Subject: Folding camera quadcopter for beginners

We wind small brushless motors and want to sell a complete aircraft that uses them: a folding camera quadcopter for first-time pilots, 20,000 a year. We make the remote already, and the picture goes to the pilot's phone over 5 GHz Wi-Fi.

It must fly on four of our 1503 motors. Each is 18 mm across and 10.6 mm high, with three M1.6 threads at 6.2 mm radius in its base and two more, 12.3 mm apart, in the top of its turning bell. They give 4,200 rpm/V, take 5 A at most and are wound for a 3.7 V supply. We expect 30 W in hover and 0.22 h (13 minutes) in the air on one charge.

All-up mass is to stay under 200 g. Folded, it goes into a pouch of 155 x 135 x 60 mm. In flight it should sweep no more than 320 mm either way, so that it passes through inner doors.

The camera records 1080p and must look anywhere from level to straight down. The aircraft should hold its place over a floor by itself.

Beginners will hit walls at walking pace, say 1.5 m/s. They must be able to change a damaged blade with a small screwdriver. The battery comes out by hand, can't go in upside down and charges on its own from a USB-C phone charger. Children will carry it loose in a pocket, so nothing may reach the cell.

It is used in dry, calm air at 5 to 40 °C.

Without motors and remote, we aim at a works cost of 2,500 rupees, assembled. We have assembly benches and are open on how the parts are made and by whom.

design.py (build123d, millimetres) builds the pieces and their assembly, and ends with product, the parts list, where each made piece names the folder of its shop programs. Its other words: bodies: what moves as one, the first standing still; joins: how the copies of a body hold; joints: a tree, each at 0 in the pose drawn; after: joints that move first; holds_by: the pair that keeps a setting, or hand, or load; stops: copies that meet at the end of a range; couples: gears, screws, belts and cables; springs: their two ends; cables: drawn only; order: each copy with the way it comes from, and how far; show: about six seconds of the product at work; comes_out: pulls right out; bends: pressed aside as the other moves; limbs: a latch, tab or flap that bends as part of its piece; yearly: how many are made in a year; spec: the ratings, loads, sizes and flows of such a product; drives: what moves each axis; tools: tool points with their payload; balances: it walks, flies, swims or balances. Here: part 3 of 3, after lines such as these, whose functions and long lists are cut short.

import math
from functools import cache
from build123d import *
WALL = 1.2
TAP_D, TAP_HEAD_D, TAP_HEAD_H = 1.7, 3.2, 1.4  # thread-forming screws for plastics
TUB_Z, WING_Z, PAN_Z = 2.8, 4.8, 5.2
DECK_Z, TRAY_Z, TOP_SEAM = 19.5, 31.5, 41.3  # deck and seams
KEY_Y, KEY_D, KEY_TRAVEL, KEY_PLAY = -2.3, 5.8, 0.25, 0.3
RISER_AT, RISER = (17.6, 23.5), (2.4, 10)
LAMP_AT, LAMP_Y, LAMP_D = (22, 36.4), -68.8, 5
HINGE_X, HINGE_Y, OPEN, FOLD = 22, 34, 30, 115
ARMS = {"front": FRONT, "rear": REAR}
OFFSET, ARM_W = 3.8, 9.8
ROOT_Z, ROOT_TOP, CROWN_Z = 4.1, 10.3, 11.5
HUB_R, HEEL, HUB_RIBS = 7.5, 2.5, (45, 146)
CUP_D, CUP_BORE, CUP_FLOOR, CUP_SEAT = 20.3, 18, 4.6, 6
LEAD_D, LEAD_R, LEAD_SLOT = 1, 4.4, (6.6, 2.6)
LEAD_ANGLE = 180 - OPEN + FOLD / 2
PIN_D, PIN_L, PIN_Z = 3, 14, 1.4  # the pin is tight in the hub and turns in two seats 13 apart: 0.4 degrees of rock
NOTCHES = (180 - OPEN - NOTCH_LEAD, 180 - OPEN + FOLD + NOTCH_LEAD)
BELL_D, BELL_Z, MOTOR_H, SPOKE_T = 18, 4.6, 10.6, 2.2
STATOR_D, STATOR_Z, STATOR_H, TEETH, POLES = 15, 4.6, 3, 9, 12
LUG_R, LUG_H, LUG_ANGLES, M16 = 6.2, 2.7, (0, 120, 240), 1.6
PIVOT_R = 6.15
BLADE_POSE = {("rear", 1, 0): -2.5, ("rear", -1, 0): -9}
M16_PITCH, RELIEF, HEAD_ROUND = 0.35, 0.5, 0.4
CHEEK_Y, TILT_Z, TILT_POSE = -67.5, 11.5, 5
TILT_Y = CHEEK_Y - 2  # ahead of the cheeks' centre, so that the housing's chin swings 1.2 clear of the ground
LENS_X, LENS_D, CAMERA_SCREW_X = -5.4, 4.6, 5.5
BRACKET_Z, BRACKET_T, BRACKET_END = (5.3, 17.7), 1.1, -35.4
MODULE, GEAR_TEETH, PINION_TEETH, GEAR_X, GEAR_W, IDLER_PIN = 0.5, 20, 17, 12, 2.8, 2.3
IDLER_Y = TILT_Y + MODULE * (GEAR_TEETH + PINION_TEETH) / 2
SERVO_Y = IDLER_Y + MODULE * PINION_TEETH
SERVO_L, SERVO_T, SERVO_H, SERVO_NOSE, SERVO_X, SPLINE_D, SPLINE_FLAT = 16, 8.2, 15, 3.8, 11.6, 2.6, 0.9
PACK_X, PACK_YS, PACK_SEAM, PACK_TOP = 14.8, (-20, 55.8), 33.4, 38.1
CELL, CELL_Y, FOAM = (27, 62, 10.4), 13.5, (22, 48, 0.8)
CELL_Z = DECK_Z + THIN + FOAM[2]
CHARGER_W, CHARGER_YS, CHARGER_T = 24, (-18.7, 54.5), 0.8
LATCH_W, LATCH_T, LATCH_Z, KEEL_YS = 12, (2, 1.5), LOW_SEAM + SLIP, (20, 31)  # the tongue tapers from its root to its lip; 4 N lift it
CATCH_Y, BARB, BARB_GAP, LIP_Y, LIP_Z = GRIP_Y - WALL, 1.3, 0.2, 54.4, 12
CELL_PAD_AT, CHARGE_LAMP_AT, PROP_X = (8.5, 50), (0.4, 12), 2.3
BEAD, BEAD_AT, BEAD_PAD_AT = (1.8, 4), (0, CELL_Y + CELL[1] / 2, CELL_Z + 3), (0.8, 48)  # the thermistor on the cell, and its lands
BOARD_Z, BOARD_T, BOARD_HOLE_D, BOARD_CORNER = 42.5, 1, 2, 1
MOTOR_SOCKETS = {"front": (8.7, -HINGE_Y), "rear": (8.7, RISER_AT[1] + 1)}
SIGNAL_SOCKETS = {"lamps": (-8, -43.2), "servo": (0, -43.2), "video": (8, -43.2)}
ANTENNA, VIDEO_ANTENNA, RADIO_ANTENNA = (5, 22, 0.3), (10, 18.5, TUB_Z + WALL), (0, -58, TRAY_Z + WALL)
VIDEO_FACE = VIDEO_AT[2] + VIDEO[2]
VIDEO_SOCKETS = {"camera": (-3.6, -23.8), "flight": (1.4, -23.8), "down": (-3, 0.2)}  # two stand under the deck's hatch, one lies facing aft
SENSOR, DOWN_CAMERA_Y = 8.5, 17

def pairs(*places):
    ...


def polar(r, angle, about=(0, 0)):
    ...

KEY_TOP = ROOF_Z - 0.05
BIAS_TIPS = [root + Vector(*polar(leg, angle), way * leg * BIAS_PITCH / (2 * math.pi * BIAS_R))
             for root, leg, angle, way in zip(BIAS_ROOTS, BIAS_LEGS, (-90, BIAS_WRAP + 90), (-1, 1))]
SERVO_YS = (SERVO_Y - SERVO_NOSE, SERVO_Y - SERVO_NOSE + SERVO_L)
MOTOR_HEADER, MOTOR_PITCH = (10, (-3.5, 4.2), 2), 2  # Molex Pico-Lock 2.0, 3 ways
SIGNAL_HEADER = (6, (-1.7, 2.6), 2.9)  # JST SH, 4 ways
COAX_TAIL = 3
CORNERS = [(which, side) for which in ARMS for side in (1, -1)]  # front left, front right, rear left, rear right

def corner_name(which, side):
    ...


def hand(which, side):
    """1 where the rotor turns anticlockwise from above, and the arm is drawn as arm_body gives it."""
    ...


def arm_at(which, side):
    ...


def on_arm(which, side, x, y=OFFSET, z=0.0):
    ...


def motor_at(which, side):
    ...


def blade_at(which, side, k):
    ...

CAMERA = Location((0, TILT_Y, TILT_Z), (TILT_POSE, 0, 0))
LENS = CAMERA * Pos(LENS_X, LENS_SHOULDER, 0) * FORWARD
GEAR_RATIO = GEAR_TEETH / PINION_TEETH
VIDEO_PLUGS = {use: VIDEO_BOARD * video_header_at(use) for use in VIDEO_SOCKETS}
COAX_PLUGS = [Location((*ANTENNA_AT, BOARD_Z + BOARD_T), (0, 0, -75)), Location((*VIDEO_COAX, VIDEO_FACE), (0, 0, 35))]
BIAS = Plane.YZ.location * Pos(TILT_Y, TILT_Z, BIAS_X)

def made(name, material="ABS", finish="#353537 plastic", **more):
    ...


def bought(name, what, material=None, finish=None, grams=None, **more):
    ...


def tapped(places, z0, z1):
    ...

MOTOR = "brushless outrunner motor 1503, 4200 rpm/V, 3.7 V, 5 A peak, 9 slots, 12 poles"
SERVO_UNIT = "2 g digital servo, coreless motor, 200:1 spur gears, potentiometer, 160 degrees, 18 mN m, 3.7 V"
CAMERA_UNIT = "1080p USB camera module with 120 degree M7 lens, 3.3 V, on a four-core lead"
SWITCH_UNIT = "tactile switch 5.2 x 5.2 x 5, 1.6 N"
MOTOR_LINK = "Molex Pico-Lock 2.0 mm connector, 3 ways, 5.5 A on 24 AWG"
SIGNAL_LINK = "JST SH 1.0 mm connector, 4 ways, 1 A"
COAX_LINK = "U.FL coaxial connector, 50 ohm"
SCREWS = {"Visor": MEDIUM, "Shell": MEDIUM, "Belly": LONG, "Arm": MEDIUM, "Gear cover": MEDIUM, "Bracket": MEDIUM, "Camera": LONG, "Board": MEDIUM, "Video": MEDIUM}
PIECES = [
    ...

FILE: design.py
    made("Charge board", "FR4", "green plastic"),
    *(bought(f"{use} screw", f"TAPPING {TAP_D}x{length}") for use, length in SCREWS.items()),
    bought("Motor screw", "ISO7045 M1.6x4"),  # with a dry nylon patch, which doesn't attack ABS; tightened to 25 mN m, 14 MPa under the head
    bought("Hinge pin", f"grooved pin ISO 8742 {PIN_D} x {PIN_L}, knurled in its middle third", "steel", "zinc steel", 0.76),
    bought("Hinge shim", "nylon retaining washer for a 3 mm pin, 7 x 0.5", "PA6", "white plastic", 0.02),
    bought("Antenna", "self-adhesive flexible antenna 22 x 5, 2.4 and 5 GHz", "copper", "black plastic", 0.1),
    bought("Antenna socket", COAX_LINK, "brass", "brass", 0.02),
    bought("Antenna plug", COAX_LINK, "brass", "brass", 0.03),
    bought("Headlamp", "LED 5", finish="white plastic"),
    bought("Motor base", MOTOR, "aluminium", "aluminium", 0.7, threads=tapped([polar(LUG_R, a) for a in LUG_ANGLES], 0, LUG_H)),
    bought("Motor stator", MOTOR, "electrical steel", "#303032 paint", 1.8),
    bought("Motor winding", MOTOR, "copper", "copper", 1.5),
    bought("Motor bearing", MOTOR, "steel", "steel", 0.12),
    bought("Motor bell", MOTOR, "steel", "chrome", 2.2, threads=tapped(pairs((PIVOT_R, 0)), MOTOR_H - RELIEF, MOTOR_H - SPOKE_T)),
    bought("Motor shaft", MOTOR, "steel", "steel", 0.2),
    bought("Motor magnet", MOTOR, "neodymium", "nickel", 0.08),
    bought("Servo", SERVO_UNIT, "plastic", "black plastic", 2.0),
    bought("Servo output", SERVO_UNIT, "acetal", "white plastic", 0.1),
    bought("Camera module", CAMERA_UNIT, "plastic", "black plastic", 1.2),
    bought("Camera lens", CAMERA_UNIT, "glass", "#6c7fb8 plastic", 0.05),
    bought("Downward camera", "720p optical-flow USB camera module, 3.3 V, on a four-core lead", "plastic", "black plastic", 0.7),
    bought("Video module", "5 GHz Wi-Fi video module for two USB cameras, 3.7 V 1.2 W", "FR4", "#1f4d7a plastic", 2.6),
    bought("Power switch", SWITCH_UNIT, "steel", "steel", 0.08),
    bought("Switch plunger", SWITCH_UNIT, "brass", "brass", 0.02),
    bought("Key latch", "push-button on/off latch chip, debounced, off when power comes on, 2.7 to 5.5 V, SOT-23-6", "plastic", "black plastic", 0.02),
    bought("Motor header", MOTOR_LINK, "plastic", "black plastic", 0.2),
    bought("Motor plug", MOTOR_LINK, "plastic", "#d8d8d0 plastic", 0.1),
    bought("Signal header", SIGNAL_LINK, "plastic", "#e6dfc8 plastic", 0.08),
    bought("Signal plug", SIGNAL_LINK, "plastic", "white plastic", 0.05),
    bought("Battery plug", "two-blade battery connector, right-angle plug, 20 A", "plastic", "black plastic", 1.0),
    bought("Pack socket", "two-blade battery connector, socket, 20 A", "plastic", "black plastic", 0.6),
    bought("Thermistor", "68k NTC thermistor, epoxy bead on insulated leads", "plastic", "black plastic", 0.05),
    bought("Cell", "lithium polymer pouch cell 102762, 3.7 V 1800 mAh 15C", "lithium polymer", "aluminium", 33),
]


def copies(name, first=1, count=1):
    return [f"{name}-{k}" for k in range(first, first + count)]


def share(name, n, each=1):
    """The copies of a piece that belong to corner n."""
    return copies(name, n * each + 1, each)


def put(names, way=None, travel=20):
    return {"put": [names] if isinstance(names, str) else names, **({"from": way, "travel": travel} if way else {})}


def point(place):
    return [round(v, 3) for v in place.position]


def hinge(name, on, moves, at, axis, **more):
    return {"name": name, "type": "hinge", "on": on, "moves": moves, "at": at, "axis": axis, **more}


def cable(d, colour, *through):
    return {"d": d, "finish": f"{colour} rubber", "through": [[body, [round(v, 2) for v in at], [round(v, 2) for v in way]] for body, at, way in through]}


def loom(d, colours, spread, *through):
    """Leads that run side by side, each spread from the last."""
    return [cable(d, colour, *((body, Vector(at) + Vector(spread) * (k - (len(colours) - 1) / 2), way) for body, at, way in through))
            for k, colour in enumerate(colours)]


UP, DOWN, AFT, FORE, LEFT, RIGHT = [0, 0, 1], [0, 0, -1], [0, 1, 0], [0, -1, 0], [1, 0, 0], [-1, 0, 0]
ARM_COPIES = ["Front arm left-1", "Front arm right-1", "Rear arm left-1", "Rear arm right-1"]
COVER_COPIES = copies("Front leg", 1, 2) + copies("Rear arm cover", 1, 2)
BLADE_COPIES = [copies("Blade CW", 1, 2), copies("Blade CCW", 1, 2), copies("Blade CCW", 3, 2), copies("Blade CW", 3, 2)]
BLADE_SWING = (-91, 137)  # until a blade meets the bell or the other blade
STOW, TUCK = {"front": 118, "rear": 110}, (120, -50)  # the turns of a rotor and its blades that lay them back along the arm
NAMES = [corner_name(*c) for c in CORNERS]


def stowed(*corners):
    """Rotors and blades as they are set before their arms fold."""
    pose = {}
    for which, side in corners:
        name = corner_name(which, side)
        pose[f"{name} rotor"] = STOW[which]
        pose |= {f"{name} blade {k + 1}": TUCK[k] - BLADE_POSE.get((which, side, k), 0) for k in (0, 1)}
    return pose


def folded(which, angle):
    return {f"{corner_name(which, side)} fold": angle for side in (1, -1)}


def spun(angle):
    return {f"{name} rotor": angle for name in NAMES}


def motor_leads(which, side):
    """Three leads from the winding, through the cup's floor, along the channel and round the pin, out of the hub to their plug."""
    arm, body, end = ARMS[which], f"{corner_name(which, side)} arm", ARMS[which]["length"]
    x, y = MOTOR_SOCKETS[which]
    mouth, level = x + MOTOR_HEADER[1][1] + 1.5, BOARD_Z + BOARD_T + MOTOR_HEADER[2] / 2
    for k, colour in zip((-1, 0, 1), ("red", "black", "white")):
        z, bearing = 7.1 + k * (LEAD_D + 0.05), LEAD_ANGLE - k * 15
        inside = [((end - LUG_R, OFFSET + k * 1.2, CUP_SEAT + STATOR_Z - 0.6), DOWN), ((end - LUG_R, OFFSET + k * 1.2, CUP_FLOOR + 0.6), DOWN),
                  ((end - LUG_R - 3, OFFSET + k * 1.1, 2.6), RIGHT), ((end - 18, OFFSET - 2.8, z - 2), (-1, 0, 0.25)),
                  ((end - 26, OFFSET - 2.8, z), RIGHT), ((HUB_R, OFFSET - 2.8, z), RIGHT), ((*polar(LEAD_R - 0.3, -25), z), (-0.5, -1, 0)),
                  ((*polar(LEAD_R - 0.6, NOTCHES[1]), z - 0.2), RIGHT), ((*polar(LEAD_R, bearing), ROOT_TOP - 0.3), UP)]
        origin = arm_at(which, side).position
        way = [(body, on_arm(which, side, *at).position, on_arm(which, side, *to).position - origin) for at, to in inside]
        if which == "rear":
            way += [("frame", (side * RISER_AT[0], RISER_AT[1] + k * MOTOR_PITCH, DECK_Z), UP), ("frame", (side * RISER_AT[0], y + k * MOTOR_PITCH, level - 4), UP)]
        yield cable(LEAD_D, colour, *way, ("frame", (side * mouth, y + k * MOTOR_PITCH, level), (-side, 0, 0)))


def to_signal_plug(use, shift=0.0):
    x, y = SIGNAL_SOCKETS[use]
    return "frame", (x + shift, y - SIGNAL_HEADER[1][1] - 1.5, BOARD_Z + BOARD_T + SIGNAL_HEADER[2] / 2), AFT


def through_hatch(use, x, y):
    """Up through the deck and round the flight board's front edge."""
    plug_x = SIGNAL_SOCKETS[use][0]
    return [("frame", (x, y, DECK_Z + 0.5), UP), ("frame", ((x + plug_x) / 2, -38, 30), (0, -1, 0.5)), ("frame", (plug_x, -52, 40), UP), to_signal_plug(use)]


def plug_end(place, reach, height, way=1):
    """Where a lead leaves a plug, or with way -1 enters it."""
    return "frame", (place * Pos(reach, 0, height)).position, (place * Pos(way, 0, 0)).position - place.position


def video_plug(use, way=-1):
    return plug_end(VIDEO_PLUGS[use], SIGNAL_HEADER[1][1] + 1.5, SIGNAL_HEADER[2] / 2, way)

def on_camera(at, way):
    return "camera", (CAMERA * Pos(*at)).position, (CAMERA * Pos(*way)).position - CAMERA.position


bodies = {"frame": ["Lower shell-1"]}
joints, stops, drives, joins, arm_groups, cables = [], [], [], [], [], []
for n, (which, side) in enumerate(CORNERS):
    name, arm, turn = NAMES[n], ARM_COPIES[n], hand(which, side)
    stator = share("Motor base", n) + share("Motor stator", n) + share("Motor winding", n) + share("Motor bearing", n, 2)
    rotor = share("Motor bell", n) + share("Motor shaft", n) + share("Motor magnet", n, POLES)
    motor_screws, arm_screws, blade_screws = share("Motor screw", n, 3), share("Arm screw", n, 2), share("Blade screw", n, 2)
    pin_copy, shim_copy = f"Hinge pin-{n + 1}", f"Hinge shim-{n + 1}"
    bodies[f"{name} arm"] = [arm, COVER_COPIES[n], pin_copy, shim_copy, *stator, *motor_screws, *arm_screws]
    bodies[f"{name} bell"] = rotor + blade_screws
    first = stowed((which, side)) if which == "rear" else {**stowed((which, side), ("rear", side)), f"{corner_name('rear', side)} fold": FOLD}
    joints += [hinge(f"{name} fold", "frame", f"{name} arm", point(arm_at(which, side)), [0, 0, -turn], range=[0, FOLD], after=first,
                     holds_by=[f"Detent spring-{n + 1}", arm], lifted=True),
               hinge(f"{name} rotor", f"{name} arm", f"{name} bell", point(motor_at(which, side)), [0, 0, turn])]
    for k, blade in enumerate(BLADE_COPIES[n]):
        bodies[f"{name} blade {k + 1}"] = [blade]
        swing = [angle - BLADE_POSE.get((which, side, k), 0) for angle in BLADE_SWING]
        joints.append(hinge(f"{name} blade {k + 1}", f"{name} bell", f"{name} blade {k + 1}", point(blade_at(which, side, k)), [0, 0, turn],
                            range=swing, holds_by="load"))
        stops += [{"joint": f"{name} blade {k + 1}", "at": at, "between": [blade, other]} for at, other in zip(swing, (rotor[0], BLADE_COPIES[n][1 - k]))]
    stops += [{"joint": f"{name} fold", "at": at, "between": [arm, "Lower shell-1" if which == "front" else "Belly cover-1"]} for at in (0, FOLD)]
    drives.append({"joint": f"{name} rotor", "by": [stator[1], rotor[0]], "rated": 0.006, "peak": 0.009, "speed": 69600})
    joins += [[f"Motor header-{n + 1}", "Flight board-1", "solder"], [pin_copy, arm, "press"], [shim_copy, pin_copy, "press"]]
    joins += [[screw, rotor[0], "press"] for screw in blade_screws]  # the nylon patch wedges in the bell's thread, and a driver undoes it
    arm_groups.append({"group": f"{name} arm", "steps": [
        put(arm), put(pin_copy, UP), put(shim_copy, UP), put(stator + rotor, UP), put(motor_screws, DOWN), put(COVER_COPIES[n], DOWN), put(arm_screws, DOWN),
        put(BLADE_COPIES[n], UP), put(blade_screws, UP)]})
    cables += motor_leads(which, side)

bodies |= {
    "camera": ["Camera back-1", "Camera front-1", "Camera screw-1", "Camera module-1", "Camera lens-1", "Tilt gear-1"],
    "idler": ["Idler gear-1"],
    "pinion": ["Servo pinion-1", "Servo output-1"],
    "key": ["Power key-1", "Switch plunger-1"],
    "pack": ["Pack base-1", "Pack lid-1", "Cell-1", "Cell pad-1", "Cell pad-2", "Thermistor-1", "Charge board-1", "Pack socket-1"],
}
LATCH_LIFT, PACK_TRAVEL = 5, 78
USB_COLOURS = ("red", "white", "green", "black")
BEHIND_CAMERA = [0, *polar(1, TILT_POSE)]

product = {
    "name": "Folding camera quadcopter",
    "yearly": 20000,
    "pieces": {name: piece for entry in PIECES for name, piece in entry.items()},
    "bodies": bodies,
    "joins": joins + [
        *[[lamp, "Visor-1", "glue"] for lamp in copies("Headlamp", 1, 2)],
        *[[header, "Flight board-1", "solder"] for header in (*copies("Signal header", 1, 3), "Power switch-1", "Key latch-1", "Battery plug-1", "Antenna socket-1")],
        ["Tail window-1", "Top shell-1", "glue"],
        ["Camera lens-1", "Camera module-1", "glue"],
        ["Camera module-1", "Camera front-1", "glue"],
        ["Tilt gear-1", "Camera back-1", "press"],
        ["Servo pinion-1", "Servo output-1", "press"],
        ["Antenna plug-1", "Antenna socket-1", "press"],
        ["Antenna plug-2", "Video module-1", "press"],
        ["Antenna-1", "Lower shell-1", "glue"],
        ["Antenna-2", "Belly cover-1", "glue"],
        ["Downward camera-1", "Belly cover-1", "glue"],
        ["Power key-1", "Switch plunger-1", "press"],
        ["Pack socket-1", "Charge board-1", "solder"],
        ["Charge board-1", "Pack lid-1", "glue"],
        ["Cell pad-1", "Pack base-1", "glue"],
        ["Cell pad-1", "Cell-1", "glue"],
        ["Cell pad-2", "Cell-1", "glue"],
        ["Thermistor-1", "Cell-1", "glue"],
        ["Pack lid-1", "Pack base-1", "weld"],  # ultrasonic; the horn bears on the lid's rebates and ends
    ],
    "joints": joints + [
        hinge("camera tilt", "frame", "camera", [0, TILT_Y, TILT_Z], LEFT, range=[-TILT_POSE, 90 - TILT_POSE]),
        hinge("idler", "frame", "idler", [GEAR_X, IDLER_Y, TILT_Z], LEFT),
        hinge("pinion", "frame", "pinion", [GEAR_X, SERVO_Y, TILT_Z], LEFT),
        {"name": "power key", "type": "slide", "on": "frame", "moves": "key", "at": [0, KEY_Y, KEY_TOP], "axis": DOWN, "range": [0, KEY_TRAVEL],
         "holds_by": ["Power switch-1", "Switch plunger-1"]},
        {"name": "battery", "type": "slide", "on": "frame", "moves": "pack", "at": [0, PACK_YS[1], DECK_Z], "axis": AFT, "range": [0, PACK_TRAVEL],
         "comes_out": True, "after": {"battery latch": LATCH_LIFT}, "holds_by": ["Pack base-1", "Belly cover-1"]},
    ],
    "stops": stops + [
        *[{"joint": "power key", "at": at, "between": ["Switch plunger-1", "Power switch-1"]} for at in (0, KEY_TRAVEL)],
        {"joint": "battery", "at": 0, "between": ["Pack base-1", "Lower shell-1"]},
    ],
    "limbs": [{"name": "battery latch", "of": "Pack base-1", "at": [0, KEEL_YS[1], LATCH_Z + LATCH_T[0] / 2], "axis": LEFT, "range": [0, LATCH_LIFT],
               "box": [[-LATCH_W / 2 - 0.3, KEEL_YS[1] + 0.1, LIP_Z - 0.5], [LATCH_W / 2 + 0.3, LIP_Y + 2, LATCH_Z + LATCH_T[0] + 0.3]]}],
    "springs": [{"copy": "Bias spring-1", "from": ["frame", point(BIAS * Pos(BIAS_TIPS[0]))], "to": ["camera", point(BIAS * Pos(BIAS_TIPS[1]))]}],
    "bends": [[f"Detent spring-{n + 1}", arm] for n, arm in enumerate(ARM_COPIES)],
    "couples": [
        {"follows": "idler", "drive": "camera tilt", "ratio": -GEAR_RATIO, "between": ["Idler gear-1", "Tilt gear-1"]},
        {"follows": "pinion", "drive": "idler", "ratio": -1, "between": ["Servo pinion-1", "Idler gear-1"]},
    ],
    "drives": drives + [{"joint": "camera tilt", "by": ["Servo-1", "Servo output-1"], "rated": 0.007, "peak": 0.017, "speed": 60}],
    "tools": [{"on": "Camera lens-1", "at": point(LENS), "payload_kg": 0}],
    "balances": True,
    # Rails: VBAT, 3.0 to 4.2 V from the cell through the pack's 25 A fuse, protection (it trips above 45 A) and blade connector, 7 A in hover and 18 A at the peak;
    #   VSW, the same behind the flight board's main transistors, which conduct only while the key latch and the flight controller both hold them on: bridges, lamps, servo and video module;
    #   +2V8, 0.3 A, from a low-dropout regulator that holds it down to 2.85 V of VBAT; VBUS, 5 V 1.5 A, from the pack's USB-C socket to its switching charger, which takes 1.3 A.
    #   The pack's fuse, protection, USB-C socket and charger have still to be worked out; the charge board has only room for them.
    # Motors: each has a sensorless controller, three half bridges and a shunt by which the controller holds it to 4.2 A, and three 24 AWG leads to its 5.5 A plug.
    # The power key works the key latch alone, with 0.1 mA: one press sets it, which wakes the regulator, and the next clears it.
    # Servo: VSW, ground and pulse in one lead. Headlamps: VSW through a resistor each, and ground.
    # Video module: VSW, ground and a serial pair. Each camera plugs into it with four cores: its 3.3 V, ground and a USB pair.
    # Gyro, barometer and radio sit on the flight board. Each antenna has a coaxial lead with a U.FL plug. The cell's thermistor has two leads to the charger.
    # Stop: the key latch, once cleared, cuts VSW and the regulator, whatever the flight controller does; pulling the pack takes all power away.
    "cables": cables + [
        *[cable(0.7, colour, ("frame", (side * LAMP_AT[0] + pole, LAMP_Y + 4, LAMP_AT[1]), AFT), ("frame", (side * 14 + pole, -59 + pole * side, 38 + side), (-side, 0.2, 0.2)),
                ("frame", (SIGNAL_SOCKETS["lamps"][0] + side + pole / 2, -54, 42.5), (0, 1, 0.8)), to_signal_plug("lamps", side + pole / 2))
          for side in (1, -1) for pole, colour in ((1, "red"), (-1, "black"))],
        *loom(0.6, ("brown", "red", "orange"), (0.5, 0, 0.45), ("frame", (SERVO_X - SERVO_H, SERVO_YS[1] - 6, TILT_Z), RIGHT),
              ("frame", (-10.6, BRACKET_END, TILT_Z + 0.8), AFT), ("frame", (-6, -28.2, 14.6), (1, 0.1, 0.1)), *through_hatch("servo", -0.6, -27.6)),
        *loom(0.45, USB_COLOURS, (0, 0.3, 0.35), on_camera((LENS_X - SENSOR / 2, 0.4, 3), (-0.3, -1, 0.5)), on_camera((-10.8, -1.9, 4.1), RIGHT), on_camera((-13, -1.2, 4.2), (-0.6, 1, 0.2)),
              ("frame", (-14.2, TILT_Y + 8, TILT_Z + 3), (0, 1, -0.3)), ("frame", (-14, BRACKET_END, TILT_Z), AFT),
              ("frame", (-10, -27.2, 15), (1, 0.6, 0.4)), ("frame", (-6.4, -24.2, 17.4), (0.6, 0, 1)), ("frame", (-4.9, -23.8, 20.2), LEFT), video_plug("camera")),
        *loom(0.6, ("black", "red", "yellow", "green"), (0.5, 0.45, 0), video_plug("flight", 1), *through_hatch("video", *VIDEO_SOCKETS["flight"])),
        *loom(0.45, USB_COLOURS, (0.6, 0, 0), ("frame", (-2, DOWN_CAMERA_Y - 2, TUB_Z + WALL + 5.5), UP), ("frame", (-3, 10, VIDEO_FACE + 1.4), FORE), video_plug("down")),
        cable(0.8, "grey", plug_end(COAX_PLUGS[1], COAX_TAIL, 1.35), ("frame", (11, 4, VIDEO_FACE), (0, 1, -0.6)),
              ("frame", Vector(VIDEO_ANTENNA) + (0, -7, ANTENNA[2]), (0, 1, -1))),
        cable(0.8, "grey", plug_end(COAX_PLUGS[0], COAX_TAIL, 1.35), ("frame", (-11.6, -28, 46.1), FORE), ("frame", (-11.8, -40, 46.1), FORE),
              ("frame", (-12.4, -50, 42), (0, -0.6, -1)), ("frame", Vector(RADIO_ANTENNA) + (-9, 1, ANTENNA[2]), (0.4, -0.5, -1))),
        *[cable(0.4, "black", ("pack", Vector(BEAD_AT) + (x / 2, BEAD[0] / 2, BEAD[1]), UP), ("pack", (x, y, PACK_SEAM - CHARGER_T), UP)) for x, y in pairs(BEAD_PAD_AT)],
        *[cable(1.6, colour, ("pack", (x * 0.75, CELL_Y + CELL[1] / 2, CELL_Z + 4), AFT), ("pack", (x, y, PACK_SEAM - CHARGER_T), UP))
          for (x, y), colour in zip(pairs(CELL_PAD_AT), ("red", "black"))],
    ],
    "order": [
        # the aircraft is built upright, from the belly up, and each pair of arms is shut in before the next goes on
        put("Belly cover-1"), put(copies("Detent spring", 3, 2), UP), put(["Downward camera-1", "Antenna-2"], UP), put("Video module-1", UP),
        put(copies("Video screw", 1, 2), UP), put("Antenna plug-2", UP), put("Signal plug-6", AFT, 5),
        *arm_groups,
        *[put(f"@{name} arm", UP, 30) for name in NAMES[2:]],
        {"group": "camera", "steps": [
            put("Camera front-1"), put(["Camera module-1", "Camera lens-1"], BEHIND_CAMERA), put("Camera back-1", BEHIND_CAMERA),
            put("Camera screw-1", BEHIND_CAMERA), put("Tilt gear-1", LEFT), put("Bias spring-1", RIGHT)]},
        {"group": "servo", "steps": [put(["Servo-1", "Servo output-1"]), put("Servo pinion-1", LEFT)]},
        {"group": "gear cover", "steps": [put("Gear cover-1"), put("Idler gear-1", RIGHT)]},
        {"group": "bracket", "steps": [
            put("Camera bracket-1"), put("@servo", LEFT, 30), put("@camera", LEFT, 40), put("@gear cover", LEFT), put("Gear cover screw-1", LEFT)]},
        {"group": "visor", "steps": [put("Visor-1"), put(copies("Headlamp", 1, 2), AFT)]},
        {"group": "lower shell", "steps": [
            put("Lower shell-1"), put("@bracket", DOWN, 30), put(copies("Bracket screw", 1, 2), DOWN), put("Antenna-1", UP),
            put("@visor", FORE), put(copies("Visor screw", 1, 2), UP)]},
        put("@lower shell", UP, 40), put(copies("Belly screw", 1, 4), DOWN), put(copies("Signal plug", 4, 2), UP, 40),
        put(copies("Detent spring", 1, 2), UP), *[put(f"@{name} arm", UP, 60) for name in NAMES[:2]],
        {"group": "flight board", "steps": [
            put("Flight board-1"), put(copies("Motor header", 1, 4) + copies("Signal header", 1, 3) + ["Antenna socket-1", "Key latch-1"], UP),
            put(["Power switch-1", "Switch plunger-1"], UP), put("Battery plug-1", DOWN), put("Power key-1", UP)]},
        put("@flight board", UP, 30), put(copies("Board screw", 1, 4), UP),
        *[{"put": [f"Motor plug-{n + 1}"], "path": [[side * 3.2, 0, 0], [0, 0, 20]]} for n, (_, side) in enumerate(CORNERS)],
        put(copies("Signal plug", 1, 3), FORE, 6), put("Antenna plug-1", UP),
        {"group": "top shell", "steps": [put("Top shell-1"), put("Tail window-1", DOWN)]},
        put("@top shell", UP), put(copies("Shell screw", 1, 4), DOWN, 45),
        {"group": "charger", "steps": [put("Charge board-1"), put("Pack socket-1", UP)]},
        {"group": "pack lid", "steps": [put("Pack lid-1"), put("@charger", DOWN)]},
        {"group": "pack", "steps": [
            put("Pack base-1"), put("Cell pad-1", UP), put("Cell-1", UP), put(["Cell pad-2", "Thermistor-1"], UP), put("@pack lid", UP)]},
        put("@pack", AFT, PACK_TRAVEL),
    ],
    "show": [
        {"move": {"power key": KEY_TRAVEL}, "seconds": 0.2}, {"move": {"power key": 0}, "light": True, "seconds": 0.2},
        {"move": {**spun(720), "camera tilt": 90 - TILT_POSE}, "seconds": 1.2, "steady": True},
        {"move": {**spun(1440), "camera tilt": 0}, "seconds": 1.2, "steady": True},
        {"move": {joint: angle + 1440 * joint.endswith("rotor") for joint, angle in stowed(*CORNERS).items()}, "seconds": 0.5},
        {"move": folded("rear", FOLD), "seconds": 0.8}, {"move": folded("front", FOLD), "seconds": 0.8},
        {"move": folded("front", 0), "seconds": 0.6}, {"move": folded("rear", 0), "seconds": 0.6},
    ],
    "spec": {"grams": 164, "volts": 3.7, "watts": 30, "run_hours": 0.22},
}
